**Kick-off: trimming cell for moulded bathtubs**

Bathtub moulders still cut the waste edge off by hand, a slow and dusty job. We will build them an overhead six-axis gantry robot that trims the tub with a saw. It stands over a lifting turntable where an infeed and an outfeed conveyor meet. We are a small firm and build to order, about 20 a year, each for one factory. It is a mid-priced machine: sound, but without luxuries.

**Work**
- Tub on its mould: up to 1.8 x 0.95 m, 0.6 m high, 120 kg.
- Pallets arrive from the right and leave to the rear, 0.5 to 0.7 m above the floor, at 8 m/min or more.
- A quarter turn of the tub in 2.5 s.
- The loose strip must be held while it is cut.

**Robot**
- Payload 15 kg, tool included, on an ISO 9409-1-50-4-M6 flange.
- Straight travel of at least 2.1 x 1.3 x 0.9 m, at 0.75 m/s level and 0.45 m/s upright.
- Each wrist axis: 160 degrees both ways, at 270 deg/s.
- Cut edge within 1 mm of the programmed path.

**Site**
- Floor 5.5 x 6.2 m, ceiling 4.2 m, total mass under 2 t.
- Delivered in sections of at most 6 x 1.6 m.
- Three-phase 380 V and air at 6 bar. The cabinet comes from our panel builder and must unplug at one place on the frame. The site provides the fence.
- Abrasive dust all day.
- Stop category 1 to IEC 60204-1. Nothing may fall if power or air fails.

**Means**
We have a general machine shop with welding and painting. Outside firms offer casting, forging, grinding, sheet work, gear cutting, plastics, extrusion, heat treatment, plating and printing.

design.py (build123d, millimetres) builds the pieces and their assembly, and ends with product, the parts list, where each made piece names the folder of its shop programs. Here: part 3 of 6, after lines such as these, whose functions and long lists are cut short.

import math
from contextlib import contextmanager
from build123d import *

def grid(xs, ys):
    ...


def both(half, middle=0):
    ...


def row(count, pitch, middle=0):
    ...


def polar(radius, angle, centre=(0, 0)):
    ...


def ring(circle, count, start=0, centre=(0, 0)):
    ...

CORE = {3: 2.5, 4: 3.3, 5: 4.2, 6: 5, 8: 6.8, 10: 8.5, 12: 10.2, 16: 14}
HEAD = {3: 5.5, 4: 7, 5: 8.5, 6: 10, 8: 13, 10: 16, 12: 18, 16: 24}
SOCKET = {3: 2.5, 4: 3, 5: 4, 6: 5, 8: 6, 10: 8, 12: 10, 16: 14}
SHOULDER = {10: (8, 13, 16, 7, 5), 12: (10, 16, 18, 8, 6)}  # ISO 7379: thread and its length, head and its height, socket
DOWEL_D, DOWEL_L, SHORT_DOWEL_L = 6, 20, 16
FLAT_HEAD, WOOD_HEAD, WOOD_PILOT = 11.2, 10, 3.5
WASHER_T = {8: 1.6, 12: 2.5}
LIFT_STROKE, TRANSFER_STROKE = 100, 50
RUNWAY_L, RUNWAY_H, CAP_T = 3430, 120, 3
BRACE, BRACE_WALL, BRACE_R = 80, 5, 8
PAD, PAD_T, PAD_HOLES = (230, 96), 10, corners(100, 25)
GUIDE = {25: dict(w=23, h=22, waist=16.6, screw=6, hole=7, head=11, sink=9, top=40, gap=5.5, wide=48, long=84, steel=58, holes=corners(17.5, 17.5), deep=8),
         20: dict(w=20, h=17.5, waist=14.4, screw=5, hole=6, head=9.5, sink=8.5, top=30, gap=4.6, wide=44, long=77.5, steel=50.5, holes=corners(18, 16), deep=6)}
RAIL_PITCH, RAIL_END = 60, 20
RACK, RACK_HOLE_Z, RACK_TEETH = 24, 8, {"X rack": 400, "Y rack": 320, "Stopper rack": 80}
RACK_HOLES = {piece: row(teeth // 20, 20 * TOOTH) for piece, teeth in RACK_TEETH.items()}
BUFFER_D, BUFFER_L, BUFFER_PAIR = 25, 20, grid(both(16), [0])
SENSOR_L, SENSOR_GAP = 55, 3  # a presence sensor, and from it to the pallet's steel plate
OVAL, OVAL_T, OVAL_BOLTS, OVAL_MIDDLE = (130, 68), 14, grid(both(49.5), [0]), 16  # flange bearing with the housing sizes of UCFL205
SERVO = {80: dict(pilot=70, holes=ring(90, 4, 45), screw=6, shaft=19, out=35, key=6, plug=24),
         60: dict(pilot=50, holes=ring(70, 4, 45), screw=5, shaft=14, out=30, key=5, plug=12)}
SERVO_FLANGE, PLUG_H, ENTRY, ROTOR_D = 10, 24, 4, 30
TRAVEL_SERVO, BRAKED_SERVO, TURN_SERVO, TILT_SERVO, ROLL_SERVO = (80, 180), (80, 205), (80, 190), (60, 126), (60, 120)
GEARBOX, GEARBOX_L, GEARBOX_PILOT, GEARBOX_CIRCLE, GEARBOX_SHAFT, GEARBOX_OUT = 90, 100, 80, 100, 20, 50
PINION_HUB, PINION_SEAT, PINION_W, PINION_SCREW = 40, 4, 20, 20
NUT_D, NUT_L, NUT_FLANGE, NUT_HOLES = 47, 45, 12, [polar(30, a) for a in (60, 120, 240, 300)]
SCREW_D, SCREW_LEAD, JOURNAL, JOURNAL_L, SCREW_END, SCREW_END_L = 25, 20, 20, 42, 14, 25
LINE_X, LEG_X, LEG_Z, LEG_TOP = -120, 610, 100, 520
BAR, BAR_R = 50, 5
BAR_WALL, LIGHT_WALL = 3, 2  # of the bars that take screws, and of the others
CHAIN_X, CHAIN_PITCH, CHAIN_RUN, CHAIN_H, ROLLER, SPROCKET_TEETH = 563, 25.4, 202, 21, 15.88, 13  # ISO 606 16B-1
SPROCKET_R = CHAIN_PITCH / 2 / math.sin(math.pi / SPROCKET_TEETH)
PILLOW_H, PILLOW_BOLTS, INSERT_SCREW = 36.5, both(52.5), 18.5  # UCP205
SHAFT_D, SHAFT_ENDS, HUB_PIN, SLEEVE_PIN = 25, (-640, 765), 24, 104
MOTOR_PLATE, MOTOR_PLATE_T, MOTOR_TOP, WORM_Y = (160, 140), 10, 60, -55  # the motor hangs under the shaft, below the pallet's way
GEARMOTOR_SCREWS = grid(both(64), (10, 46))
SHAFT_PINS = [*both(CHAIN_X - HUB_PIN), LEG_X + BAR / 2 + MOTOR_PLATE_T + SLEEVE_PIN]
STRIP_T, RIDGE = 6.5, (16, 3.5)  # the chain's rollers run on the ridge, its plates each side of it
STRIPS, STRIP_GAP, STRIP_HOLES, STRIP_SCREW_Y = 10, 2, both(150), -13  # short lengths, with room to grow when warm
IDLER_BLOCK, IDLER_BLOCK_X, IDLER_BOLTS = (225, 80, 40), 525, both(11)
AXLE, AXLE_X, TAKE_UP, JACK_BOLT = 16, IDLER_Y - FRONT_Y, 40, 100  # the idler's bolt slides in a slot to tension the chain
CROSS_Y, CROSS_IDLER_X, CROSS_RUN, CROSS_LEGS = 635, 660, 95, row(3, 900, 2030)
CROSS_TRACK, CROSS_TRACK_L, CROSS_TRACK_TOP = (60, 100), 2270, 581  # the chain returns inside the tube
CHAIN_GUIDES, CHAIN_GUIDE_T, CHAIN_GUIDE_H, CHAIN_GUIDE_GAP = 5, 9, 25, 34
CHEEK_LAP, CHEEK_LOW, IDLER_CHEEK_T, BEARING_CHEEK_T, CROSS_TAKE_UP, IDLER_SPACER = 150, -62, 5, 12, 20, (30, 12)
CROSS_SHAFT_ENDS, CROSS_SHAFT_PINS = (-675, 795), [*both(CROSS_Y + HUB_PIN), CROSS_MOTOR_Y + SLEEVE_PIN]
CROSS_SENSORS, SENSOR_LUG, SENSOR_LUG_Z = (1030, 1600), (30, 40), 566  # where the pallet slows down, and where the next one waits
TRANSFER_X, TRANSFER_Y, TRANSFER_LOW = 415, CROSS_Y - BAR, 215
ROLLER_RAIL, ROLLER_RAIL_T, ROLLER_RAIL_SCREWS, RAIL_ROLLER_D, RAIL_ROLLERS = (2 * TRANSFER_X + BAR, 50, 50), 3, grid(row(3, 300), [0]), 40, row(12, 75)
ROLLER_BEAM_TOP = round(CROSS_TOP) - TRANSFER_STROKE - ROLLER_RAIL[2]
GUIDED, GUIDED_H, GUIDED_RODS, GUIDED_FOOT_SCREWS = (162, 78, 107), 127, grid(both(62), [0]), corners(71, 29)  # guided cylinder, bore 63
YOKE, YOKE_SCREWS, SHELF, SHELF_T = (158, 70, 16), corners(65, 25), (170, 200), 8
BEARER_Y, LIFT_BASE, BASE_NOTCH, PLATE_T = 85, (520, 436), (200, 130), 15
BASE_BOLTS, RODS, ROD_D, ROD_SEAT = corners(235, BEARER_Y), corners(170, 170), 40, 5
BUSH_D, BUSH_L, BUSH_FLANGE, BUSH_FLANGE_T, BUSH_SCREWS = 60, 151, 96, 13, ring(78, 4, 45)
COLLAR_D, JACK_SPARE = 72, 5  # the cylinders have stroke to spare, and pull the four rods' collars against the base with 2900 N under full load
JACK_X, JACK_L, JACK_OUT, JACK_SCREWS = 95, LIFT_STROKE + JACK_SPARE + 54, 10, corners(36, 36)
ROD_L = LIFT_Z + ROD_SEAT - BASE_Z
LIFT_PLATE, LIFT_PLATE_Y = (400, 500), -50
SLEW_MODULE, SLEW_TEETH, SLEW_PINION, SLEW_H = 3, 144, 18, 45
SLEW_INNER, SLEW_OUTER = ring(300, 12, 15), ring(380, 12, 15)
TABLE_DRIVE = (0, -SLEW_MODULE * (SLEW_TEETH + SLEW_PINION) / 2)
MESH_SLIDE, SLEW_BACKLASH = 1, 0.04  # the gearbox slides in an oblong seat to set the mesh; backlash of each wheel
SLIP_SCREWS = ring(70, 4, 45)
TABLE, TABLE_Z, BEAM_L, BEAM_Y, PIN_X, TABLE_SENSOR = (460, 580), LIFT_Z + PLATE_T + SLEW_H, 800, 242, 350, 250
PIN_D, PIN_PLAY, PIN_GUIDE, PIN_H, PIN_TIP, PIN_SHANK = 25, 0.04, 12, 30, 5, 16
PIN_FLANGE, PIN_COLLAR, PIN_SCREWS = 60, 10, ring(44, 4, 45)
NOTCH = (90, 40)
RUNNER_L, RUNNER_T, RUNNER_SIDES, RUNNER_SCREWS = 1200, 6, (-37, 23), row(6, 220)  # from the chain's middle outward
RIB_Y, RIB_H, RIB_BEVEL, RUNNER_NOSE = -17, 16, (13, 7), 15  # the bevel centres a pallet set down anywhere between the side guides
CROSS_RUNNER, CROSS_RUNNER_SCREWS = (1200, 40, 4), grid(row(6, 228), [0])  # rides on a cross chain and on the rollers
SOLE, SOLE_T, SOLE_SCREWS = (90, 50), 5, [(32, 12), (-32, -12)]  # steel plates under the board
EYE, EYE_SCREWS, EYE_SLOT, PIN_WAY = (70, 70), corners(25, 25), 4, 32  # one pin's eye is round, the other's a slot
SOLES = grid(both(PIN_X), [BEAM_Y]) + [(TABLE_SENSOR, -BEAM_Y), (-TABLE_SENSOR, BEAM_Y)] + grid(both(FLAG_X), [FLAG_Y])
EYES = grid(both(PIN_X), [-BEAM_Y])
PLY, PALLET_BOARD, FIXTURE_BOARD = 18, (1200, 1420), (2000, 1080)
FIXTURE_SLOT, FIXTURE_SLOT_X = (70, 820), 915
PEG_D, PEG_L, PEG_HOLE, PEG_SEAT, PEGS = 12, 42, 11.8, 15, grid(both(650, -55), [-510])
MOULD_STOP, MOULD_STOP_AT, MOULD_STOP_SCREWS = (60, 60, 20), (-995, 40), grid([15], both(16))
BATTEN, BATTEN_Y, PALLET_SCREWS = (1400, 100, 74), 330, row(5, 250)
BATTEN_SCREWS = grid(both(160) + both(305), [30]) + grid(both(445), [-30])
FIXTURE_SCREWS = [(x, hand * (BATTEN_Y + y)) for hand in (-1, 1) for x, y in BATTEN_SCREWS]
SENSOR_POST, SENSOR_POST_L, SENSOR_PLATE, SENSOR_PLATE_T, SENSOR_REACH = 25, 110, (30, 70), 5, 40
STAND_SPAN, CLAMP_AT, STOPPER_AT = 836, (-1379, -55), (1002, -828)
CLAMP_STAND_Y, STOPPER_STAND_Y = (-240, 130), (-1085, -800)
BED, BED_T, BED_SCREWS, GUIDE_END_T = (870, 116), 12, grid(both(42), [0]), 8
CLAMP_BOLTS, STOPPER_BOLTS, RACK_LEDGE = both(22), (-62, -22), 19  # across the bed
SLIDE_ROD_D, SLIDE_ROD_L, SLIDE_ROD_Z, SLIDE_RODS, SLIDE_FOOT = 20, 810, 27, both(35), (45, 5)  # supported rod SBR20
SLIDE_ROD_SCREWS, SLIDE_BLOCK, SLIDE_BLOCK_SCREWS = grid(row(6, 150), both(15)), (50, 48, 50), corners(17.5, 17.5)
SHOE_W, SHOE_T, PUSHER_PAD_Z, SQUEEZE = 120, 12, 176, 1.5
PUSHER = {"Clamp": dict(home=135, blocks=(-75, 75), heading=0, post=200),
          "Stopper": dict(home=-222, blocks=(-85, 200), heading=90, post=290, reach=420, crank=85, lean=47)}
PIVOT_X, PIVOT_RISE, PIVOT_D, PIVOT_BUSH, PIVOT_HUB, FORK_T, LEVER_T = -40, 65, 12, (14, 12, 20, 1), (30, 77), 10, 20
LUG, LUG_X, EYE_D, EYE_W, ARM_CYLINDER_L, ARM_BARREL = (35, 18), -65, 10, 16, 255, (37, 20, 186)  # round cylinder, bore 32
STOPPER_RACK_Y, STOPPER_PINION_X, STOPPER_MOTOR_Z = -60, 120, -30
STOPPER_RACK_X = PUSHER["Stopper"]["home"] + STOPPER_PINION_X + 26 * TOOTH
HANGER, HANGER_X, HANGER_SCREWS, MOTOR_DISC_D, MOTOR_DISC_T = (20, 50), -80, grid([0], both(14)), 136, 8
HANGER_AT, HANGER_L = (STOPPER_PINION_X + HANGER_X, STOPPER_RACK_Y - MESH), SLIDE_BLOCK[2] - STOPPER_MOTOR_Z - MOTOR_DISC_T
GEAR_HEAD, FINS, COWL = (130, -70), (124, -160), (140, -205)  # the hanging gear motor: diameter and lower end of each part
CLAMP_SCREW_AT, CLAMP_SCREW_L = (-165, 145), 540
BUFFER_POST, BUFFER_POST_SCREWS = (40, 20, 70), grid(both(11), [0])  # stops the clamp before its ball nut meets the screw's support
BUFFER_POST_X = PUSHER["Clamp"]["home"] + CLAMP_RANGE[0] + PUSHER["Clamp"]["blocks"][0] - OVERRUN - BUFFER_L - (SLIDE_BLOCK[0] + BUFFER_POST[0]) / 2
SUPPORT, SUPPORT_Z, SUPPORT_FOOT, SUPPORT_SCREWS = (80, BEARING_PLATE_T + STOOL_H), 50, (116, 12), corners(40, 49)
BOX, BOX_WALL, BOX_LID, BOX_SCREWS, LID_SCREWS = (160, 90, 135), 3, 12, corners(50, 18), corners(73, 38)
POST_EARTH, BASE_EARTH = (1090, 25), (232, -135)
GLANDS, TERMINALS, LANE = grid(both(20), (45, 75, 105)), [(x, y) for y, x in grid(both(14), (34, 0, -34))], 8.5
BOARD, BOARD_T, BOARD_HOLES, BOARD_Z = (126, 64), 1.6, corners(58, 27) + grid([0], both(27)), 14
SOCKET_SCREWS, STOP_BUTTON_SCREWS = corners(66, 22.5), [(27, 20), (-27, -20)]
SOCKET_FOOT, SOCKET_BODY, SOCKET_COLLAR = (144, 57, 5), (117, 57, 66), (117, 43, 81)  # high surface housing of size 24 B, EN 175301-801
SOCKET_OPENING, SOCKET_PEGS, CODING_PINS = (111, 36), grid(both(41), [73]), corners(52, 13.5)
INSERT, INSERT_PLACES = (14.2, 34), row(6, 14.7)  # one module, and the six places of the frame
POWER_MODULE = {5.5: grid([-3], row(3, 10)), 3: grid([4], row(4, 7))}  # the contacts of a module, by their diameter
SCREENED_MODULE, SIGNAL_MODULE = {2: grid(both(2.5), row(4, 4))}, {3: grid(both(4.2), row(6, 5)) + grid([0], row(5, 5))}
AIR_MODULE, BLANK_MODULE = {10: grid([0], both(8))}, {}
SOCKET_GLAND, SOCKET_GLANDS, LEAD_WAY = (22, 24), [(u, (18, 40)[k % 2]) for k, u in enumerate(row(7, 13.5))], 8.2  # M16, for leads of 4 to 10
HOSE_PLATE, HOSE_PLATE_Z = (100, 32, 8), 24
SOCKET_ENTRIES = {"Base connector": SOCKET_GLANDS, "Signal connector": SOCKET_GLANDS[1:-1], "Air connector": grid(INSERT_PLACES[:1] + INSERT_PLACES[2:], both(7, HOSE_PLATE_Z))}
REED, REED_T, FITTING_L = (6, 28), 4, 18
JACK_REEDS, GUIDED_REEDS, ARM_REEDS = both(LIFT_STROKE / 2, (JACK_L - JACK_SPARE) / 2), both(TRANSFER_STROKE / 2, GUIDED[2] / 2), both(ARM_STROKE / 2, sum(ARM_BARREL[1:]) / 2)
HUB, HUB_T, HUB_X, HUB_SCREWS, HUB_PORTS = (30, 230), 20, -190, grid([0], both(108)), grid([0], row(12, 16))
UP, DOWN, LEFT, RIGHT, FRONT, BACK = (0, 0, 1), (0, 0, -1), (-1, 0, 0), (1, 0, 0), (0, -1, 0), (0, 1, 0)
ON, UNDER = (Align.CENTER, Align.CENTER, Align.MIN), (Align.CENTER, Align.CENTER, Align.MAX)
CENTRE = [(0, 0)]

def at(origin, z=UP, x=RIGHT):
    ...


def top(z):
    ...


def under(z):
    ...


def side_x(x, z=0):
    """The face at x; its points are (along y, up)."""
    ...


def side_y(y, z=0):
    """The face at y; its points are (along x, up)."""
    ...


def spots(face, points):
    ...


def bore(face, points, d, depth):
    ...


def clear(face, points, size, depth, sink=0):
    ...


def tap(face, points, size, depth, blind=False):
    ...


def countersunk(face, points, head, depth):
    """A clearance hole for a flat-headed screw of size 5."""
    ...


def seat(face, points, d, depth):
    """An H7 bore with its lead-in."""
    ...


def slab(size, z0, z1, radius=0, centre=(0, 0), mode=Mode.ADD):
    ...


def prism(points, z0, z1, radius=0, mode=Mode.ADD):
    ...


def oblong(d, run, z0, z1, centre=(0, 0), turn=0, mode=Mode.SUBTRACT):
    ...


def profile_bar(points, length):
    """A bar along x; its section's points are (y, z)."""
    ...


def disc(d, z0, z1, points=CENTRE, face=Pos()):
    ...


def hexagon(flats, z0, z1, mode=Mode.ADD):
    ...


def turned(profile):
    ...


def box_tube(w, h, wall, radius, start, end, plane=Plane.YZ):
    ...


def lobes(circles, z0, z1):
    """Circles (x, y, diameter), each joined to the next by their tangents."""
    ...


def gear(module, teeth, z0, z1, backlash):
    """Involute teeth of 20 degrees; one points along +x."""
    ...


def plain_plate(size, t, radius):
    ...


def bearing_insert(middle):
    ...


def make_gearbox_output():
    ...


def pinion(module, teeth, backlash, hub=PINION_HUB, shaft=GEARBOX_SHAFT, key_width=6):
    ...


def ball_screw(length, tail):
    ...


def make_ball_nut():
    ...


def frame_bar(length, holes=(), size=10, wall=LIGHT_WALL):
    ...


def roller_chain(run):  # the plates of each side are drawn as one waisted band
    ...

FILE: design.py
def make_conveyor_chain():
    return roller_chain(CHAIN_RUN)


def sprocket_teeth():
    """A gap points along +y."""
    with BuildSketch() as wheel:
        Circle(SPROCKET_R + 5)
        with PolarLocations(SPROCKET_R, SPROCKET_TEETH, 90):
            Circle(ROLLER / 2 + 0.1, mode=Mode.SUBTRACT)
            Polygon((-3.5, -7), (8, -13), (8, 13), (-3.5, 7), align=None, mode=Mode.SUBTRACT)
    extrude(wheel.sketch, amount=8, both=True)


def make_drive_sprocket():
    with BuildPart() as sprocket:
        sprocket_teeth()
        disc(50, 8, 34)
        bore(top(34), CENTRE, SHAFT_D + 0.03, 42)
        bore(side_y(25, HUB_PIN), CENTRE, 8, 50)
    return sprocket.part


def make_idler_sprocket():
    with BuildPart() as sprocket:
        sprocket_teeth()
        bore(top(8), CENTRE, 30.1, 16)
    return sprocket.part


def make_idler_bearing():
    with BuildPart() as race:
        disc(30, -9, 9)
        disc(24, *both(CHAIN_X - IDLER_BLOCK_X - IDLER_BLOCK[2] / 2))
        bore(top(20), CENTRE, 16.2, 40)
    return race.part


def make_idler_block():
    length, height, t = IDLER_BLOCK
    with BuildPart() as block:
        slab((length, height), *both(t / 2), centre=((length - BAR) / 2, height / 2))
        with BuildSketch():
            with Locations((AXLE_X, PILLOW_H)):
                SlotCenterToCenter(TAKE_UP, AXLE + 1)
        extrude(amount=t, both=True, mode=Mode.SUBTRACT)
        tap(side_x(length - BAR / 2), [(PILLOW_H, 0)], 10, length - BAR / 2 - AXLE_X)
        tap(side_y(0), grid(IDLER_BOLTS, [0]), 8, 18, blind=True)
    return block.part


def pinned_shaft(ends, pins):
    with BuildPart() as shaft:
        disc(SHAFT_D, *ends)
        bore(side_y(SHAFT_D), grid([0], pins), 8, 2 * SHAFT_D)
    return shaft.part


def make_drive_shaft():
    return pinned_shaft(SHAFT_ENDS, SHAFT_PINS)


def make_pillow_block():
    with BuildPart() as housing:
        slab((140, 15), *both(19), centre=(0, 7.5 - PILLOW_H))
        disc(69, *both(13.5))
        bore(top(19), CENTRE, 34.1, 38)
        bore(at((0, 15 - PILLOW_H, 0), BACK), grid(PILLOW_BOLTS, [0]), 12, 15)
    return housing.part


def make_pillow_block_insert():
    return bearing_insert(0)


GEARMOTOR_ENTRY = at((-200, WORM_Y - 80, 62), LEFT, UP)


def make_gearmotor():
    motor = at((0, WORM_Y, 62), LEFT, FRONT)
    with BuildPart() as case:
        slab((156, 2 * MOTOR_TOP), 0, 12, 10)
        disc(108, 12, 92)
        slab((100, 70), 22, 96, 8, (0, WORM_Y))  # worm housing
        disc(122, 85, 280, face=motor)
        disc(80, 45, 85, face=motor)
        slab((80, 40), 27, 97, 5, (-160, WORM_Y - 75))  # terminal box
        bore(GEARMOTOR_ENTRY, CENTRE, 8.2, ENTRY)
        bore(top(96), CENTRE, 40.2, 96)
        clear(top(12), GEARMOTOR_SCREWS, 8, 12)
    return case.part


def make_gearmotor_sleeve():
    with BuildPart() as sleeve:
        disc(40, 2, SLEEVE_PIN + 12)
        bore(top(SLEEVE_PIN + 12), CENTRE, SHAFT_D + 0.03, SLEEVE_PIN + 12)
        bore(side_y(20, SLEEVE_PIN), CENTRE, 8, 40)
    return sleeve.part


def make_gearmotor_plate():
    with BuildPart() as plate:
        slab(MOTOR_PLATE, 0, MOTOR_PLATE_T, 6, (0, MOTOR_TOP - MOTOR_PLATE[1] / 2))
        slab((36, MOTOR_PLATE[1]), 0, MOTOR_PLATE_T, 16, (0, MOTOR_PLATE[1] / 2 - 18), Mode.SUBTRACT)  # the shaft is lowered into this slot
        tap(top(MOTOR_PLATE_T), GEARMOTOR_SCREWS, 8, MOTOR_PLATE_T)
    return plate.part


# ======== Cross conveyor
def make_cross_track():
    with BuildPart() as tube:
        box_tube(*CROSS_TRACK, BAR_WALL, BAR_R, *both(CROSS_TRACK_L / 2))
        tap(top(CROSS_TRACK[1] / 2), [(x + u, 0) for x in row(CHAIN_GUIDES, CROSS_TRACK_L / CHAIN_GUIDES) for u in STRIP_HOLES], 5, BAR_WALL)
    return tube.part

def make_chain_guide():
    side, gap, ridge = CROSS_TRACK[0] / 2, CHAIN_GUIDE_GAP / 2, RIDGE[0] / 2
    half = [(side, 0), (side, CHAIN_GUIDE_H), (gap, CHAIN_GUIDE_H), (gap, CHAIN_GUIDE_T), (ridge, CHAIN_GUIDE_T), (ridge, CHAIN_GUIDE_T + RIDGE[1])]
    with BuildPart() as strip:
        profile_bar(half + [(-y, z) for y, z in reversed(half)], CROSS_TRACK_L / CHAIN_GUIDES - STRIP_GAP)
        countersunk(top(CHAIN_GUIDE_T + RIDGE[1]), grid(STRIP_HOLES, [0]), FLAT_HEAD, CHAIN_GUIDE_H)
    return strip.part


def make_cross_conveyor_leg():
    return frame_bar(CROSS_TRACK_TOP - CROSS_TRACK[1] - LEG_Z)


def make_cross_conveyor_bar():
    return frame_bar(2 * CROSS_Y - BAR)


def cheek(start, end, high, t):
    """A plate that laps over a track's end; its origin is on the sprocket's axis."""
    slab((end - start, high - CHEEK_LOW), *both(t / 2), 12, ((start + end) / 2, (high + CHEEK_LOW) / 2))


def make_idler_cheek():
    with BuildPart() as plate:
        cheek(-40, CHEEK_LAP, 28, IDLER_CHEEK_T)
        oblong(AXLE + 1, CROSS_TAKE_UP, *both(IDLER_CHEEK_T))  # the axle slides here to tension the chain
    return plate.part


def make_idler_spacer():
    d, t = IDLER_SPACER
    with BuildPart() as collar:
        disc(d, *both(t / 2))
        bore(top(t / 2), CENTRE, AXLE + 1, t)
    return collar.part


def make_bearing_cheek():
    with BuildPart() as plate:
        cheek(-CHEEK_LAP, 70, 33, BEARING_CHEEK_T)
        bore(top(BEARING_CHEEK_T / 2), CENTRE, SHAFT_D + 5, BEARING_CHEEK_T)
        tap(top(BEARING_CHEEK_T / 2), OVAL_BOLTS, 12, BEARING_CHEEK_T)
    return plate.part


def make_motor_cheek():
    with BuildPart() as plate:
        cheek(-CHEEK_LAP, MOTOR_PLATE[0] / 2, MOTOR_TOP, MOTOR_PLATE_T)
        oblong(56, MOTOR_TOP, *both(MOTOR_PLATE_T), (0, MOTOR_TOP / 2), 90)  # the sprocket's hub is lowered into this slot
        tap(top(MOTOR_PLATE_T / 2), GEARMOTOR_SCREWS, 8, MOTOR_PLATE_T)
    return plate.part


def make_cross_drive_shaft():
    return pinned_shaft(CROSS_SHAFT_ENDS, CROSS_SHAFT_PINS)


def make_cross_chain():
    return roller_chain(CROSS_RUN)


def make_sensor_lug():
    with BuildPart() as plate:
        slab(SENSOR_LUG, 0, SENSOR_PLATE_T, 2)
        tap(top(SENSOR_PLATE_T), CENTRE, 12, SENSOR_PLATE_T)  # M12 x 1
    return plate.part


# ======== Transfer
def make_transfer_beam():
    return frame_bar(2 * TRANSFER_X - BAR)


def make_transfer_upright():
    return frame_bar(ROLLER_BEAM_TOP - CAP_T - TRANSFER_LOW)


def make_transfer_tie():
    return frame_bar(2 * (TRANSFER_Y - 2 * PAD_T) - BAR)


def make_roller_beam():
    with BuildPart() as tube:
        box_tube(BAR, BAR, BAR_WALL, BAR_R, *both(ROLLER_RAIL[0] / 2))
        tap(top(BAR / 2), ROLLER_RAIL_SCREWS, 5, BAR_WALL)
    return tube.part


def make_roller_rail():  # its rollers turn freely, and are drawn as one with the channel
    (length, width, height), t = ROLLER_RAIL, ROLLER_RAIL_T
    axles = side_y(0, height - RAIL_ROLLER_D / 2)
    with BuildPart() as channel:
        slab(ROLLER_RAIL, 0, height - 10)
        slab((length, width - 2 * t), t, height, mode=Mode.SUBTRACT)
        disc(RAIL_ROLLER_D, *both(width / 2 - t - 1), grid(RAIL_ROLLERS, [0]), axles)
        disc(8, *both(width / 2), grid(RAIL_ROLLERS, [0]), axles)
        clear(top(t), ROLLER_RAIL_SCREWS, 5, t)
    return channel.part


def make_cylinder_shelf():
    with BuildPart() as plate:
        slab(SHELF, 0, SHELF_T, 6)
        clear(top(SHELF_T), GUIDED_FOOT_SCREWS, 10, SHELF_T)
    return plate.part


def make_transfer_pad():
    with BuildPart() as plate:
        slab((YOKE[0], GUIDED[1]), 0, SHELF_T, 6)
        clear(top(SHELF_T), YOKE_SCREWS, 10, SHELF_T)
    return plate.part


JACK_SIDE, GUIDED_SIDE, ARM_CYLINDER_SIDE = side_y(47.75), side_x(GUIDED[0] / 2) * Pos(20, 0), side_y(ARM_BARREL[0] / 2 + 3)
GUIDED_PORTS = spots(side_x(GUIDED[0] / 2), [(-5, 20), (-22, GUIDED[2] - 20)])
ARM_PORTS = spots(side_x(ARM_BARREL[0] / 2), grid([0], (ARM_BARREL[1] + 9, ARM_BARREL[2] - 9)))


def reed_grooves(face, heights):
    with Locations(*spots(face, grid([0], heights))):
        Box(*REED, REED_T, align=UNDER, mode=Mode.SUBTRACT)


def reed_switch():
    """It lies in a groove of its cylinder, and sees the piston's magnet at one end of the stroke."""
    with BuildPart() as case:
        slab(REED, -REED_T, 1)
    return case.part


def make_transfer_cylinder():
    with BuildPart() as barrel:
        slab(GUIDED, 0, GUIDED[2], 5)
        for port in GUIDED_PORTS:
            disc(14, 0, FITTING_L, face=port)  # push-in fitting with throttle and check valve
        bore(top(GUIDED[2]), GUIDED_RODS, 25.1, GUIDED[2] - 3)
        bore(top(GUIDED[2]), CENTRE, 20.2, GUIDED[2] - 3)
        tap(under(0), GUIDED_FOOT_SCREWS, 10, 22)
        reed_grooves(GUIDED_SIDE, GUIDED_REEDS)
    return barrel.part


def make_transfer_cylinder_yoke():
    with BuildPart() as yoke:
        slab(YOKE, GUIDED_H - YOKE[2], GUIDED_H, 5)
        disc(25, 3, GUIDED_H - YOKE[2], GUIDED_RODS)
        disc(20, 20, GUIDED_H - YOKE[2])
        tap(top(GUIDED_H), YOKE_SCREWS, 10, YOKE[2])
    return yoke.part


def make_transfer_cylinder_switch():
    return reed_switch()


# ======== Clamp and stopper
SUPPORT_AT = (CLAMP_SCREW_AT[0] - SUPPORT[1] / 2, CLAMP_SCREW_AT[1])


def bed_holes(bolts_across):
    tap(top(0), [(u, y + v) for y in SLIDE_RODS for u, v in SLIDE_ROD_SCREWS], 5, BED_T)
    clear(top(0), grid(both(STAND_SPAN / 2), bolts_across), 8, BED_T)
    for x in both(BED[0] / 2):
        tap(side_x(x, -BED_T / 2), BED_SCREWS, 5, 13, blind=True)


def make_clamp_bed():
    reach = SUPPORT_AT[1] + SUPPORT_FOOT[0] / 2
    with BuildPart() as plate:
        slab(BED, -BED_T, 0)
        slab((SUPPORT[1], reach), -BED_T, 0, 6, (SUPPORT_AT[0], reach / 2))  # carries the screw's support
        bed_holes(CLAMP_BOLTS)
        tap(Pos(*SUPPORT_AT), SUPPORT_SCREWS, 8, BED_T)
        clear(Pos(BUFFER_POST_X, 0), BUFFER_POST_SCREWS, 8, BED_T)
    return plate.part


def make_stopper_bed():
    with BuildPart() as plate:
        slab((BED[0], BED[1] + RACK_LEDGE), -BED_T, 0, centre=(0, -RACK_LEDGE / 2))
        bed_holes(STOPPER_BOLTS)
        tap(Pos(STOPPER_RACK_X, STOPPER_RACK_Y - RACK_HOLE_Z), grid(RACK_HOLES["Stopper rack"], [0]), 6, BED_T)
    return plate.part


def bed_rung(stand, middle, bolts_across):
    return frame_bar(stand[1] - stand[0] - BAR, [(middle + y - sum(stand) / 2, 0) for y in bolts_across], 8)


def make_bed_rung_clamp():
    return bed_rung(CLAMP_STAND_Y, CLAMP_AT[1], CLAMP_BOLTS)


def make_bed_rung_stopper():
    return bed_rung(STOPPER_STAND_Y, STOPPER_AT[1], STOPPER_BOLTS)


def make_slide_rod():
    width, t = SLIDE_FOOT
    half = [(width / 2, 0), (width / 2, t), (9.5, t), (4, 19)]
    with BuildPart() as rod:
        profile_bar(half + [(-y, z) for y, z in reversed(half)], SLIDE_ROD_L)
        disc(SLIDE_ROD_D, *both(SLIDE_ROD_L / 2), face=side_x(0, SLIDE_ROD_Z))
        clear(top(t), SLIDE_ROD_SCREWS, 5, t)
    return rod.part


def make_slide_block():
    length, _, height = SLIDE_BLOCK
    with BuildPart() as block:
        slab(SLIDE_BLOCK, 11, height)
        with BuildSketch(Plane.YZ):
            with Locations((0, SLIDE_ROD_Z)):
                Circle(SLIDE_ROD_D / 2 + 0.05)
            Polygon((-11, 10), (11, 10), (4, 22), (-4, 22), align=None)
        extrude(amount=length, both=True, mode=Mode.SUBTRACT)
        tap(top(height), SLIDE_BLOCK_SCREWS, 6, 11)
    return block.part


GUIDE_END_BUFFER = (0, (BED_T + SHOE_T) / 2 + SLIDE_BLOCK[2])


def make_guide_end():
    half = [(BED[1] / 2 - 5, 1 - BED_T / 2), (BED[1] / 2 - 5, 35), (15, GUIDE_END_BUFFER[1] + 15)]
    with BuildPart() as plate:
        prism(half + [(-x, y) for x, y in reversed(half)], 0, GUIDE_END_T, 4)
        clear(top(GUIDE_END_T), BED_SCREWS, 5, GUIDE_END_T)
        tap(top(GUIDE_END_T), [GUIDE_END_BUFFER], 6, GUIDE_END_T)
    return plate.part


BUFFER_POST_FACE = side_x(BUFFER_POST[0] / 2, SLIDE_BLOCK[2] + SHOE_T / 2)


def make_buffer_post():
    with BuildPart() as bar:
        slab(BUFFER_POST, 0, BUFFER_POST[2])
        tap(under(0), BUFFER_POST_SCREWS, 8, 15, blind=True)
        tap(BUFFER_POST_FACE, CENTRE, 6, 14, blind=True)
    return bar.part


def shoe_blank(name):
    first, last = PUSHER[name]["blocks"]
    slab((last - first + SLIDE_BLOCK[0], SHOE_W), -SHOE_T, 0, 6, ((first + last) / 2, 0))
    clear(top(0), [(x + u, y + v) for x, y in grid((first, last), SLIDE_RODS) for u, v in SLIDE_BLOCK_SCREWS] + CENTRE, 6, SHOE_T)  # the middle hole vents the post


def make_clamp_shoe():
    with BuildPart() as plate:
        shoe_blank("Clamp")
    return plate.part


def make_stopper_shoe():
    with BuildPart() as plate:
        slab((HANGER[0] + 16, HANGER[1] + 44), -SHOE_T, 0, 6, (HANGER_AT[0], HANGER_AT[1] + 20))
        shoe_blank("Stopper")
        clear(Pos(*HANGER_AT), HANGER_SCREWS, 8, SHOE_T)
    return plate.part


def pusher_post(name):
    box_tube(BRACE, BRACE, BRACE_WALL, BRACE_R, 0, PUSHER[name]["post"], Plane.XY)


def make_clamp_post():
    with BuildPart() as tube:
        pusher_post("Clamp")
        tap(side_x(BRACE / 2, PUSHER_PAD_Z), CENTRE, 6, BRACE_WALL)
    return tube.part


def make_stopper_post():
    with BuildPart() as tube:
        pusher_post("Stopper")
    return tube.part


def make_post_cap():
    return plain_plate((BRACE - BRACE_WALL, BRACE - BRACE_WALL), CAP_T, 6)


def make_fork_cheek():
    with BuildPart() as plate:
        lobes([(0, 0, 40), (-PIVOT_X, -PIVOT_RISE - 25, 60)], *both(FORK_T / 2))
        bore(top(FORK_T / 2), CENTRE, PIVOT_D + 0.1, FORK_T)
    return plate.part


def make_cylinder_lug():
    with BuildPart() as plate:
        slab(LUG, *both(LEVER_T / 2), centre=(-LUG_X - (BRACE + LUG[0]) / 2, 0))
        tap(top(LEVER_T / 2), CENTRE, 8, LEVER_T)
    return plate.part


def lever(name):
    crank, reach, root, tip = PUSHER[name]["crank"], PUSHER[name]["reach"], 18, 12
    with BuildPart() as bar:
        lobes([(-crank, 0, 2 * tip), (0, 0, 52)], *both(LEVER_T / 2))
        prism([(0, -root), (reach, -tip), (reach, tip), (0, root)], *both(LEVER_T / 2))
        bore(top(LEVER_T / 2), CENTRE, PIVOT_HUB[0], LEVER_T)
        tap(top(LEVER_T / 2), [(-crank, 0)], 8, LEVER_T)
        tap(side_x(reach), CENTRE, 6, 14, blind=True)
    return bar.part


def make_blocking_arm():
    return lever("Stopper")


def arm_pins(name):
    """Seen from the side of a post: the arm's pivot, its tail when raised, and the cylinder's foot."""
    p = PUSHER[name]
    pivot = (PIVOT_X, p["post"] + PIVOT_RISE)
    x, z = polar(-p["crank"], p["lean"], pivot)
    return pivot, (x, z), (LUG_X, z - math.sqrt(ARM_CYLINDER_L ** 2 - (x - LUG_X) ** 2))


def make_arm_hub():
    d, length = PIVOT_HUB
    with BuildPart() as hub:
        disc(d, *both(length / 2))
        for end in (top(length / 2), under(-length / 2)):
            seat(end, CENTRE, PIVOT_BUSH[0], length)
    return hub.part


def make_pivot_bush():
    d, length, flange, t = PIVOT_BUSH
    with BuildPart() as bush:
        disc(d, t - length, 0)
        chamfer(bush.edges().sort_by(Axis.Z)[0], 0.5)
        disc(flange, 0, t)
        bore(top(t), CENTRE, PIVOT_D + 0.08, length)
    return bush.part


def make_arm_cylinder():
    d, start, end = ARM_BARREL
    with BuildPart() as barrel:
        disc(d, start, end)
        for z in (start, end - 18):
            disc(d + 2, z, z + 18)  # end caps
        disc(24, end, end + 12)
        slab((24, EYE_W - 0.2), 0, start)
        disc(24, *both(EYE_W / 2 - 0.1), face=side_y(0))
        slab((10, 6), start + 18, end - 18, centre=(0, d / 2))  # rail for the switches
        for port in ARM_PORTS:
            disc(12, -3, FITTING_L, face=port)  # push-in fitting with throttle and check valve
        bore(side_y(EYE_W / 2), CENTRE, EYE_D + 0.08, EYE_W)
        bore(top(end + 12), CENTRE, 12.1, end - start)
        reed_grooves(ARM_CYLINDER_SIDE, ARM_REEDS)
    return barrel.part


def make_arm_cylinder_rod():
    eye, shank = side_y(0, ARM_CYLINDER_L), ARM_CYLINDER_L - 43
    with BuildPart() as rod:
        disc(12, ARM_BARREL[1] + 12, shank)
        hexagon(17, shank - 6, shank + 6)
        disc(15, shank, ARM_CYLINDER_L - 12)
        disc(28, *both(5), face=eye)
        disc(14, *both(7), face=eye)  # the eye's ball
        bore(eye * top(7), CENTRE, EYE_D + 0.08, 14)
    return rod.part


def make_arm_cylinder_switch():
    return reed_switch()


def make_motor_hanger():
    with BuildPart() as block:
        slab(HANGER, 0, HANGER_L)
        for end in (top(HANGER_L), under(0)):
            tap(end, HANGER_SCREWS, 8, 20, blind=True)
    return block.part


def make_motor_disc():  # the play of the hanger's screws sets the pinion's mesh
    with BuildPart() as plate:
        disc(MOTOR_DISC_D, 0, MOTOR_DISC_T)
        slab((2 * HANGER[0] + 4, HANGER[1] + 4), 0, MOTOR_DISC_T, 4, (HANGER_X + HANGER[0] / 2, 0))
        seat(under(0), CENTRE, GEARBOX_PILOT, MOTOR_DISC_T)
        clear(top(MOTOR_DISC_T), ring(GEARBOX_CIRCLE, 4, 45), 6, MOTOR_DISC_T)
        clear(Pos(HANGER_X, 0, MOTOR_DISC_T), HANGER_SCREWS, 8, MOTOR_DISC_T)
    return plate.part


STOPPER_MOTOR_ENTRIES = spots(Pos(78, 0) * under(-150), grid([0], both(14)))


def make_stopper_gear_motor():
    with BuildPart() as case:
        disc(*GEAR_HEAD, 0)
        fillet(case.edges().sort_by(Axis.Z)[0], 8)
        disc(FINS[0] - 20, FINS[1], GEAR_HEAD[1])
        with BuildSketch(Plane.XY.offset(FINS[1])):
            with PolarLocations(FINS[0] / 2 - 6, 24):
                Rectangle(12, 3)  # cooling fins
        extrude(amount=GEAR_HEAD[1] - FINS[1] - 6)
        slab((48, 64), -148, -86, 5, (68, 0))  # terminal box
        for entry in STOPPER_MOTOR_ENTRIES:
            bore(entry, CENTRE, 8.2, ENTRY)
        disc(GEARBOX_PILOT - 0.03, 0, 3)
        bore(top(3), CENTRE, 30.2, 53.2)
        tap(top(0), ring(GEARBOX_CIRCLE, 4, 45), 6, 14)
    return case.part


def make_stopper_motor_cowl():
    with BuildPart() as cowl:
        disc(*COWL, FINS[1] + 10)
        fillet(cowl.edges().sort_by(Axis.Z)[0], 12)
        bore(top(FINS[1] + 10), CENTRE, COWL[0] - 4, 10)
        bore(under(COWL[1]), ring(90, 14) + ring(50, 7), 12, 4)  # air inlets
    return cowl.part


def make_stopper_motor_shaft():
    return make_gearbox_output()


def make_clamp_screw():
    return ball_screw(CLAMP_SCREW_L, 0)


def make_clamp_ball_nut():
    return make_ball_nut()


def make_nut_plate():  # the nut finds the screw's line before it is tightened
    post, shoe, step_up = BRACE / 2 - CLAMP_SCREW_AT[1], SHOE_W / 2 - CLAMP_SCREW_AT[1], SLIDE_BLOCK[2] + SHOE_T - SUPPORT_Z
    with BuildPart() as plate:
        prism([(-40, 42), (40, 42), (70, post), (step_up, post), (step_up, shoe), (step_up - SHOE_T, shoe), (-40, -42)], -PLATE_T, 0)
        bore(top(0), CENTRE, NUT_D + 2, PLATE_T)
        tap(top(0), NUT_HOLES, 6, PLATE_T)
    return plate.part


def make_screw_support():  # its x points up, away from the bed
    (side, length), (width, t) = SUPPORT, SUPPORT_FOOT
    with BuildPart() as housing:
        slab((side, side), 0, length, 5)
        slab((t, width), 0, length, centre=(t / 2 - SUPPORT_Z, 0))
        seat(top(length), CENTRE, SERVO[80]["pilot"], 6)
        bore(top(length), CENTRE, 56, length - 28)
        bore(top(28), CENTRE, 30.2, 28)
        bore(top(22.1), CENTRE, 40.2, 16.2)
        slab((side, 44), 36, length - 14, centre=(side / 2, 0), mode=Mode.SUBTRACT)  # window for the coupling's screws
        tap(top(length), SERVO[80]["holes"], 6, 12)
        clear(at((t - SUPPORT_Z, 0, length / 2), RIGHT, UP), SUPPORT_SCREWS, 8, t)
    return housing.part


def make_screw_support_ring():  # the inner rings and balls of its two bearings
    with BuildPart() as race:
        disc(30, 0, 28)
        disc(40, 6, 22)
        bore(top(28), CENTRE, JOURNAL, 28)
    return race.part


# ======== Lift and positioner
def make_lift_base():
    face = top(PLATE_T)
    with BuildPart() as plate:
        slab(LIFT_BASE, 0, PLATE_T, 10)
        for y in both(LIFT_BASE[1] / 2):  # room for the table's drive and for the slip ring's lead
            slab((BASE_NOTCH[0], 2 * BASE_NOTCH[1]), 0, PLATE_T, 30, (0, y), Mode.SUBTRACT)
        clear(face, BASE_BOLTS + [(x + u, v) for x in both(JACK_X) for u, v in JACK_SCREWS], 10, PLATE_T)
        seat(face, RODS, BUSH_D, PLATE_T)
        tap(face, [BASE_EARTH], 6, PLATE_T)
        tap(face, [(x + u, y + v) for x, y in RODS for u, v in BUSH_SCREWS], 8, PLATE_T)
        tap(face, [(x + u, v) for x in both(HUB_X) for u, v in HUB_SCREWS], 4, PLATE_T)
    return plate.part


def make_lift_cylinder():
    with BuildPart() as barrel:
        slab((95.5, 95.5), 0, JACK_L, 10)
        disc(14, 0, 18, grid([0], (12, JACK_L - 12)), side_y(-47.75))  # push-in fittings with check valves
        bore(top(JACK_L), CENTRE, 20.2, JACK_L - 10)
        tap(under(0), JACK_SCREWS, 10, 20)
        reed_grooves(JACK_SIDE, JACK_REEDS)
    return barrel.part


def make_lift_cylinder_switch():
    return reed_switch()


def make_lift_cylinder_rod():
    with BuildPart() as rod:
        disc(20, -LIFT_STROKE - 45, 0)
        tap(top(0), CENTRE, 12, 20)
    return rod.part


def make_ball_bush():
    with BuildPart() as bush:
        disc(BUSH_D - 0.02, -BUSH_FLANGE_T, BUSH_L - BUSH_FLANGE_T)
        disc(BUSH_FLANGE, 0, BUSH_FLANGE_T)
        bore(under(-BUSH_FLANGE_T), CENTRE, ROD_D + 0.02, BUSH_L)
        clear(top(BUSH_FLANGE_T), BUSH_SCREWS, 8, BUSH_FLANGE_T)
    return bush.part


def make_guide_rod():
    with BuildPart() as rod:
        disc(ROD_D, -ROD_L, 0)
        for end in (top(0), under(-ROD_L)):
            tap(end, CENTRE, 16, 28, blind=True)
    return rod.part


def make_stop_collar():
    with BuildPart() as collar:
        disc(COLLAR_D, 0, PLATE_T)
        clear(top(PLATE_T), CENTRE, 16, PLATE_T)
    return collar.part


def make_lift_plate():
    face = top(PLATE_T)
    with BuildPart() as plate:
        slab(LIFT_PLATE, 0, PLATE_T, 20, (0, LIFT_PLATE_Y))
        seat(under(0), RODS, ROD_D, ROD_SEAT)
        clear(face, RODS, 16, PLATE_T)
        clear(face, grid(both(JACK_X), [0]), 12, PLATE_T)
        tap(face, SLEW_INNER, 8, PLATE_T)
        bore(face, CENTRE, 36, PLATE_T)
        tap(face, SLIP_SCREWS, 5, PLATE_T)
        oblong(GEARBOX_PILOT, MESH_SLIDE, 0, PLATE_T, TABLE_DRIVE, 90)
        bore(face, ring(GEARBOX_CIRCLE, 4, 45, TABLE_DRIVE), 6 + MESH_SLIDE, PLATE_T)
    return plate.part


def make_slewing_inner_ring():
    with BuildPart() as race:
        turned([(130, 0), (170, 0), (170, 19), (176, 25), (170, 31), (170, SLEW_H - 5), (130, SLEW_H - 5)])
        clear(top(SLEW_H - 5), SLEW_INNER, 8, SLEW_H, sink=12)
    return race.part


def make_slewing_gear_ring():
    with BuildPart() as race:
        gear(SLEW_MODULE, SLEW_TEETH, 10, SLEW_H, SLEW_BACKLASH)
        with BuildSketch(Plane.XZ):
            Polygon((0, 0), (170.1, 0), (170.1, 19), (176.1, 25), (170.1, 31), (170.1, SLEW_H), (0, SLEW_H), align=None)
        revolve(axis=Axis.Z, mode=Mode.SUBTRACT)
        tap(top(SLEW_H), SLEW_OUTER, 8, 20)
    return race.part


def make_table_pinion():
    return pinion(SLEW_MODULE, SLEW_PINION, SLEW_BACKLASH)


def make_slip_ring():
    with BuildPart() as case:
        disc(82, -5, 0)
        disc(56, -60, -5)
        disc(13, -4, 12, face=side_y(28, -50))  # gland
        bore(top(0), CENTRE, 30.2, 10)
        bore(top(-9.8), CENTRE, 40.2, 30.4)
        clear(top(0), SLIP_SCREWS, 5, 5)
    return case.part


def make_slip_ring_rotor():
    neck = PLATE_T + SLEW_H - 2
    with BuildPart() as rotor:
        disc(40, -40, -10)
        disc(30, -10, neck)
        slab((20, 20), neck, neck + 20, 4)  # square that the table drives
    return rotor.part


def make_turntable():
    with BuildPart() as plate:
        slab(TABLE, 0, PLATE_T, 40)
        slab((21, 21), 0, PLATE_T, 4, mode=Mode.SUBTRACT)
        clear(top(PLATE_T), SLEW_OUTER, 8, PLATE_T)
    return plate.part


def make_table_beam():
    with BuildPart() as tube:
        box_tube(BRACE, BRACE, BRACE_WALL, BRACE_R, *both(BEAM_L / 2))
        bore(top(BRACE / 2), grid(both(PIN_X), [0]), PIN_SHANK, BRACE_WALL)
        tap(top(BRACE / 2), [(x + u, v) for x in both(PIN_X) for u, v in PIN_SCREWS], 5, BRACE_WALL)
        tap(top(BRACE / 2), [(TABLE_SENSOR, 0)], 12, BRACE_WALL)  # M12 x 1
    return tube.part


PIN_PROFILE = [(0, -BRACE_WALL), (PIN_SHANK / 2 - 0.5, -BRACE_WALL), ((PIN_SHANK - PIN_PLAY) / 2, 0.5 - BRACE_WALL), ((PIN_SHANK - PIN_PLAY) / 2, 0),
               (PIN_FLANGE / 2, 0), (PIN_FLANGE / 2, PIN_COLLAR), ((PIN_D - PIN_PLAY) / 2, PIN_COLLAR), ((PIN_D - PIN_PLAY) / 2, PIN_COLLAR + PIN_GUIDE),
               (PIN_TIP / 2, PIN_COLLAR + PIN_H), (0, PIN_COLLAR + PIN_H)]


def make_locating_pin():
    with BuildPart() as pin:
        turned(PIN_PROFILE)
        countersunk(top(PIN_COLLAR), PIN_SCREWS, FLAT_HEAD, PIN_COLLAR)
    return pin.part


def make_rest_pad():
    with BuildPart() as pad:
        disc(PIN_FLANGE, 0, PIN_COLLAR)
        countersunk(top(PIN_COLLAR), PIN_SCREWS, FLAT_HEAD, PIN_COLLAR)
    return pad.part


# ======== Pallet
def make_pallet_board():
    pilots = [(x + u, y + v) for middles, holes in ((SOLES, SOLE_SCREWS), (EYES, EYE_SCREWS)) for x, y in middles for u, v in holes]
    with BuildPart() as board:
        slab(PALLET_BOARD, 0, PLY, 6)
        bore(top(PLY), EYES, PIN_WAY, PLY)
        bore(top(PLY), pilots + grid(both(CHAIN_X), RUNNER_SCREWS) + [(x, y) for x, _ in CROSS_RUNNER_SCREWS for y in both(CROSS_Y)], WOOD_PILOT, 15)
        for y in both(PALLET_BOARD[1] / 2):
            slab((NOTCH[0], 2 * NOTCH[1]), 0, PLY, 8, (0, y), Mode.SUBTRACT)  # notch for an end stop
        countersunk(top(PLY), grid(PALLET_SCREWS, both(BATTEN_Y)), WOOD_HEAD, PLY)
    return board.part


def make_pallet_sole():
    with BuildPart() as plate:
        slab(SOLE, 0, SOLE_T, 4)
        countersunk(top(SOLE_T), SOLE_SCREWS, WOOD_HEAD, SOLE_T)
    return plate.part


def eye_blank():
    slab(EYE, 0, SOLE_T, 4)
    countersunk(top(SOLE_T), EYE_SCREWS, WOOD_HEAD, SOLE_T)


def make_round_eye():
    with BuildPart() as plate:
        eye_blank()
        bore(top(SOLE_T), CENTRE, PIN_D, SOLE_T)
    return plate.part


def make_slotted_eye():
    with BuildPart() as plate:
        eye_blank()
        oblong(PIN_D, EYE_SLOT, 0, SOLE_T)
    return plate.part


def make_runner():  # its flange rides on the chain, its rib runs inside it
    (inner, outer), nose = RUNNER_SIDES, RIB_H * math.tan(math.radians(RUNNER_NOSE))
    with BuildPart() as strip:
        profile_bar([(inner, 0), (outer, 0), (outer, RUNNER_T), (RIB_Y, RUNNER_T), (RIB_Y, RIB_H - RIB_BEVEL[1]), (RIB_Y - RIB_BEVEL[0], RIB_H), (inner, RIB_H)], RUNNER_L)
        with BuildSketch(Plane.XZ):
            Polygon((-RUNNER_L / 2, 0), (RUNNER_L / 2, 0), (RUNNER_L / 2 - nose, RIB_H), (nose - RUNNER_L / 2, RIB_H), align=None)
        extrude(amount=outer - inner, both=True, mode=Mode.INTERSECT)
        countersunk(top(RUNNER_T), grid(RUNNER_SCREWS, [0]), WOOD_HEAD, RUNNER_T)
    return strip.part


def make_cross_runner():
    with BuildPart() as strip:
        slab(CROSS_RUNNER, 0, CROSS_RUNNER[2])
        countersunk(top(CROSS_RUNNER[2]), CROSS_RUNNER_SCREWS, WOOD_HEAD, CROSS_RUNNER[2])
    return strip.part


def make_batten():
    with BuildPart() as wood:
        slab(BATTEN, 0, BATTEN[2])
        bore(under(0), grid(PALLET_SCREWS, [0]), WOOD_PILOT, 35)
        bore(top(BATTEN[2]), BATTEN_SCREWS, WOOD_PILOT, 35)
    return wood.part


def make_fixture_board():
    with BuildPart() as board:
        slab(FIXTURE_BOARD, 0, PLY, 6)
        slab(FIXTURE_SLOT, 0, PLY, 8, (FIXTURE_SLOT_X, 0), Mode.SUBTRACT)
        countersunk(top(PLY), FIXTURE_SCREWS, WOOD_HEAD, PLY)
        bore(top(PLY), PEGS, PEG_HOLE, PEG_SEAT)
        bore(Pos(*MOULD_STOP_AT, PLY), MOULD_STOP_SCREWS, WOOD_PILOT, 15)
    return board.part


def make_mould_peg():  # the tub's mould is pushed against the two of them
    with BuildPart() as peg:
        disc(PEG_D, 0, PEG_L)
    return peg.part


def make_mould_stop():  # places the mould lengthwise
    with BuildPart() as block:
        slab(MOULD_STOP, 0, MOULD_STOP[2])
        countersunk(top(MOULD_STOP[2]), MOULD_STOP_SCREWS, WOOD_HEAD, MOULD_STOP[2])
    return block.part


# ======== Electrics
def make_junction_box():
    with BuildPart() as box:
        slab(BOX, 0, BOX[2], 8)
        slab((BOX[0] - 2 * BOX_WALL, BOX[1] - 2 * BOX_WALL), BOX_WALL, BOX[2], 5, mode=Mode.SUBTRACT)
        disc(11, BOX_WALL, BOX[2], LID_SCREWS)
        disc(7, BOX_WALL, BOARD_Z, BOARD_HOLES)
        disc(17, 0, 18, GLANDS, side_x(BOX[0] / 2))
        bore(side_x(BOX[0] / 2 + 18), GLANDS, 7, 18 + BOX_WALL)
        tap(top(BOX[2]), LID_SCREWS, 4, 12)
        tap(top(BOARD_Z), BOARD_HOLES, 3, 9)
        clear(top(BOX_WALL), BOX_SCREWS, 5, BOX_WALL)
    return box.part

def make_junction_box_lid():
    with BuildPart() as lid:
        slab(BOX, 0, BOX_LID, 8)
        fillet(lid.edges().group_by(Axis.Z)[-1], 2)
        slab((BOX[0] - 26, BOX[1] - 2 * BOX_WALL), 0, BOX_LID - BOX_WALL, 5, mode=Mode.SUBTRACT)
        clear(top(BOX_LID), LID_SCREWS, 4, BOX_LID)
    return lid.part


def make_blanking_plug():
    with BuildPart() as stopper:
        disc(7, -14, 0)
        disc(10, 0, 2)
    return stopper.part


def make_sealing_washer():
    with BuildPart() as washer:
        disc(10, 0, 1)
        bore(top(1), CENTRE, 5.3, 1)
    return washer.part


def make_earth_lug():
    with BuildPart() as lug:
        disc(12, 0, 1)
        slab((20, 6), 0, 1, centre=(10, 0))
        disc(6, -10, 0, face=side_x(20, 3.5))
        bore(top(1), CENTRE, 6.4, 1)
    return lug.part


def make_sensor_board():
    with BuildPart() as board:
        slab(BOARD, 0, BOARD_T)
        bore(top(BOARD_T), BOARD_HOLES, 3.2, BOARD_T)
    return board.part


HUB_TRUNK = side_x(-HUB[0] / 2, HUB_T / 2) * Pos(100, 0)


def make_sensor_hub():
    with BuildPart() as block:
        slab(HUB, 0, HUB_T, 4)
        disc(10, 0, PLUG_H, HUB_PORTS, top(HUB_T))  # keyed M8 plugs
        disc(14, 0, PLUG_H, face=HUB_TRUNK)
        clear(top(HUB_T), HUB_SCREWS, 4, HUB_T, sink=10)
    return block.part


SOCKET_SIDE = side_y(SOCKET_BODY[1] / 2)


def socket_housing(modules):  # the wiring room under the modules is drawn solid
    foot, floor, rim = SOCKET_FOOT[2], SOCKET_BODY[2], SOCKET_COLLAR[2]
    slab(SOCKET_FOOT, 0, foot, 4)
    slab(SOCKET_BODY, foot, floor, 6)
    slab(SOCKET_COLLAR, floor, rim, 6)
    slab(SOCKET_OPENING, floor, rim, 3, mode=Mode.SUBTRACT)
    for y in both(SOCKET_COLLAR[1] / 2):
        disc(7, 0, 6, SOCKET_PEGS, side_y(y))  # for the hood's two levers
    disc(4, floor, rim, CODING_PINS)
    for x, contacts in zip(INSERT_PLACES, modules):
        slab(INSERT, floor, rim, centre=(x, 0))
        for d, points in contacts.items():
            bore(Pos(x, 0, rim), points, d, 10)
    bore(top(rim), SOCKET_SCREWS, 22, rim - foot)  # the corners are relieved for the driver
    clear(top(foot), SOCKET_SCREWS, 5, foot)


def electric_connector(modules, glands):
    d, length = SOCKET_GLAND
    with BuildPart() as housing:
        socket_housing(modules)
        disc(d, 0, length, glands, SOCKET_SIDE)
        bore(SOCKET_SIDE * top(length), glands, LEAD_WAY, length)
    return housing.part


def make_base_connector():
    return electric_connector(6 * [POWER_MODULE], SOCKET_ENTRIES["Base connector"])


def make_signal_connector():
    return electric_connector(2 * [SIGNAL_MODULE] + [BLANK_MODULE] + 3 * [SCREENED_MODULE], SOCKET_ENTRIES["Signal connector"])


def make_air_connector():
    with BuildPart() as housing:
        socket_housing([AIR_MODULE, BLANK_MODULE] + 4 * [AIR_MODULE])
        with Locations(SOCKET_SIDE * Pos(0, HOSE_PLATE_Z)):
            Box(*HOSE_PLATE, align=ON)
        bore(SOCKET_SIDE * top(HOSE_PLATE[2]), SOCKET_ENTRIES["Air connector"], LEAD_WAY, HOSE_PLATE[2])
    return housing.part


def make_stop_station():
    with BuildPart() as box:
        slab((68, 68), 0, 53, 5)
        disc(29.5, 53, 64)
        clear(top(53), STOP_BUTTON_SCREWS, 4, 53, sink=41)
    return box.part


def make_stop_button():
    with BuildPart() as head:
        disc(22, 64, 73)
        disc(40, 73, 92)
        fillet(head.edges().sort_by(Axis.Z)[-1], 6)
    return head.part


def make_presence_sensor():
    with BuildPart() as barrel:
        disc(12, -SENSOR_L, 0)
        chamfer(barrel.edges().filter_by(GeomType.CIRCLE), 0.6)
    return barrel.part


# ======== Standard parts
def make_buffer():
    with BuildPart() as buffer:
        disc(BUFFER_D, 0, BUFFER_L)
        fillet(buffer.edges().sort_by(Axis.Z)[-1], 3)
        disc(6, -12, 0)
    return buffer.part


def make_cap_screw(size, length):
    with BuildPart() as screw:
        disc(size, -length, 0)
        disc(HEAD[size], 0, size)
        hexagon(SOCKET[size], 0.45 * size, size, Mode.SUBTRACT)
    return screw.part


def make_hexagon_bolt(size, length):
    with BuildPart() as bolt:
        disc(size, -length, 0)
        hexagon(HEAD[size], 0, {8: 5.3, 10: 6.4}[size])
    return bolt.part


def hexagon_nut(size, height):
    with BuildPart() as nut:
        hexagon(HEAD[size], 0, height)
        tap(top(height), CENTRE, size, height)
    return nut.part


def make_lock_nut_m5():
    with BuildPart() as nut:
        turned([(2.5, 4.7), (3.75, 4.7), (3.75, 5.5), (3.2, 6.2), (2.5, 6.2)])  # collar with the nylon ring
        add(hexagon_nut(5, 4.7))
    return nut.part


def make_nut_m8():
    return hexagon_nut(8, 6.8)


def make_nut_m10():
    return hexagon_nut(10, 8.4)


def make_nut_m12():
    return hexagon_nut(12, 10.8)


def make_nut_m16():
    return hexagon_nut(16, 14.8)


def make_sensor_nut():
    return hexagon_nut(12, 6)


def washer(size, hole):
    with BuildPart() as plate:
        disc(2 * size, 0, WASHER_T[size])
        bore(top(WASHER_T[size]), CENTRE, hole, WASHER_T[size])
    return plate.part


def make_washer_m8():
    return washer(8, 8.4)


def make_washer_m12():
    return washer(12, 13)


def shoulder_screw(d, length):
    size, thread, head, height, socket = SHOULDER[d]
    with BuildPart() as screw:
        disc(size, -thread, 0)
        disc(d, 0, length)
        disc(head, length, length + height)
        hexagon(socket, length + 3, length + height, Mode.SUBTRACT)
    return screw.part


def make_pivot_screw():
    return shoulder_screw(PIVOT_D, BRACE + 2 * FORK_T)


def make_eye_screw():
    return shoulder_screw(EYE_D, EYE_W)


def make_countersunk_screw():
    with BuildPart() as screw:
        turned([(0, -16), (2.5, -16), (2.5, -3.1), (FLAT_HEAD / 2, 0), (0, 0)])
        hexagon(3, -2.2, 0, Mode.SUBTRACT)
    return screw.part


def wood_screw(length):
    with BuildPart() as screw:
        turned([(0, -length), (0.2, -length), (2.5, 6 - length), (2.5, -2.5), (WOOD_HEAD / 2, 0), (0, 0)])
        hexagon(3, -2.2, 0, Mode.SUBTRACT)
    return screw.part


def make_wood_screw():
    return wood_screw(50)


def make_medium_wood_screw():
    return wood_screw(35)


def make_short_wood_screw():
    return wood_screw(20)


def set_screw(length):
    with BuildPart() as screw:
        turned([(0, -length), (2.4, -length), (3, 0.6 - length), (3, 0), (0, 0)])
        hexagon(3, -3.5, 0, Mode.SUBTRACT)
    return screw.part


def make_set_screw():
    return set_screw(10)


def make_short_set_screw():
    return set_screw(6)


def pin(d, length):
    with BuildPart() as dowel:
        disc(d, 0, length)
        chamfer(dowel.edges().filter_by(GeomType.CIRCLE), 0.6)
    return dowel.part


def make_dowel():
    return pin(DOWEL_D, DOWEL_L)


def make_short_dowel():
    with BuildPart() as dowel:
        add(pin(DOWEL_D, SHORT_DOWEL_L))
        bore(top(SHORT_DOWEL_L), CENTRE, CORE[4], 6)  # M4, for the puller
    return dowel.part


def spring_pin(length):
    with BuildPart() as sleeve:
        add(pin(8, length))
        bore(top(length), CENTRE, 5, length)
    return sleeve.part


def make_spring_pin():
    return spring_pin(50)


def make_short_spring_pin():
    return spring_pin(40)


# ======== Putting it together: each call places copies, gives them their body and notes a step of the order
# Screws on the moving bodies are set in thread-locker, and dowels (m6 in H7, drawn at nominal size) in retaining compound
places, bodies, joins, slings, benches = {}, {"frame": []}, [], [], [[]]
CAP_SCREWS, HEXAGON_BOLTS = set(), set()


def outward(place, sign=1):
    return [round(sign * v, 6) for v in place.z_axis.direction]


def lay(body, piece, place):
    places.setdefault(piece, []).append(place)
    name = f"{piece}-{len(places[piece])}"
    bodies.setdefault(body, []).append(name)
    return name


def step(names, way, travel):
    benches[-1].append({"put": names, "from": list(way), "travel": travel} if benches[-1] else {"put": names})
    return names


def put(body, piece, place, way=None, travel=80, **joined):
    """One copy, from its own +z if no way is given; weld=, press= and the like name what it is joined to."""
    name, = step([lay(body, piece, place)], way or outward(place), travel)
    joins.extend([name, other, kind] for kind, others in joined.items() for other in others)
    return name


def unit(place, way, *parts, travel=100):
    return step([lay(body, piece, place) for body, piece in parts], way, travel)


def several(body, piece, face, points, travel=30):
    return step([lay(body, piece, place) for place in spots(face, points)], outward(face), travel)


def screws(body, size, length, face, points=CENTRE, beyond=2):
    CAP_SCREWS.add((size, length))
    return several(body, f"Cap screw M{size}x{length}", face, points, length + beyond)


def bolts(body, size, length, face, points, grip=None):
    HEXAGON_BOLTS.add((size, length))
    several(body, f"Hexagon bolt M{size}x{length}", face, points, length + 2)
    if grip:
        several(body, f"Nut M{size}", face * under(-grip), [(x, -y) for x, y in points], BAR + 10)


@contextmanager
def bench(name, way, travel=200):
    """What is built aside, and then goes in as one."""
    benches.append([])
    yield
    benches[0].append({"group": name, "steps": benches.pop()})
    step(["@" + name], way, travel)


def fit_rail(body, piece, size, count, place, length):
    g = GUIDE[size]
    put(body, piece, place)
    screws(body, g["screw"], length, place * top(g["h"] - g["sink"]), grid(row(count, RAIL_PITCH), [0]))


def fit_rack(body, piece, place):
    put(body, piece, place, outward(place * side_y(1)))
    screws(body, 6, 25, place * side_y(RACK / 2 - 7, RACK_HOLE_Z), grid(RACK_HOLES[piece], [0]), beyond=80)


def fit_servo(body, rotor, piece, sizes, place):
    s = SERVO[sizes[0]]
    unit(place, outward(place, -1), (body, piece), (rotor, piece + " shaft"), travel=45)
    screws(body, s["screw"], 20, place * under(-SERVO_FLANGE), s["holes"])


def fit_gear_drive(body, name, place, wall, motor="Travel servo", sizes=TRAVEL_SERVO, wheel="Pinion", phase=0):
    """Gearbox, pinion and servo, on a wall of that thickness."""
    shaft = place * Rot(0, 0, phase)
    step([lay(body, "Gearbox", place), lay(name + " pinion", "Gearbox output", shaft), lay(name + " rotor", "Gearbox input", place)], outward(place, -1), 60)
    screws(body, 6, 25, place * top(wall), ring(GEARBOX_CIRCLE, 4, 45))
    put(name + " pinion", wheel, shaft)
    put(name + " pinion", "Set screw", shaft * side_y(PINION_HUB / 2, PINION_SCREW), travel=12)
    fit_servo(body, name + " rotor", motor, sizes, place * top(-GEARBOX_L))


def fix_flange_bearing(body, shaft, face):
    several(body, "Washer M12", face * top(OVAL_T), OVAL_BOLTS)
    screws(body, 12, 30, face * top(OVAL_T + WASHER_T[12]), OVAL_BOLTS, beyond=30)
    put(shaft, "Short set screw", face * side_y(SHAFT_D / 2 + 6, OVAL_MIDDLE + INSERT_SCREW), travel=12)


def fit_cylinder(body, piece, place, moving, side, reeds, way, travel):
    """An air cylinder with its two switches; moving is the copy of its rod."""
    switches = [lay(body, piece + " switch", spot) for spot in spots(place * side, grid([0], reeds))]
    step([lay(body, piece, place), moving, *switches], way, travel)


def fit_gearmotor(shaft, bar, drive):
    _, sleeve = unit(drive, outward(drive), ("frame", "Gearmotor"), (shaft, "Gearmotor sleeve"), travel=140)
    screws("frame", 8, 20, drive * top(12), GEARMOTOR_SCREWS)
    put(shaft, "Short spring pin", drive * side_y(20, SLEEVE_PIN) * top(-40), press=[bar, sleeve])
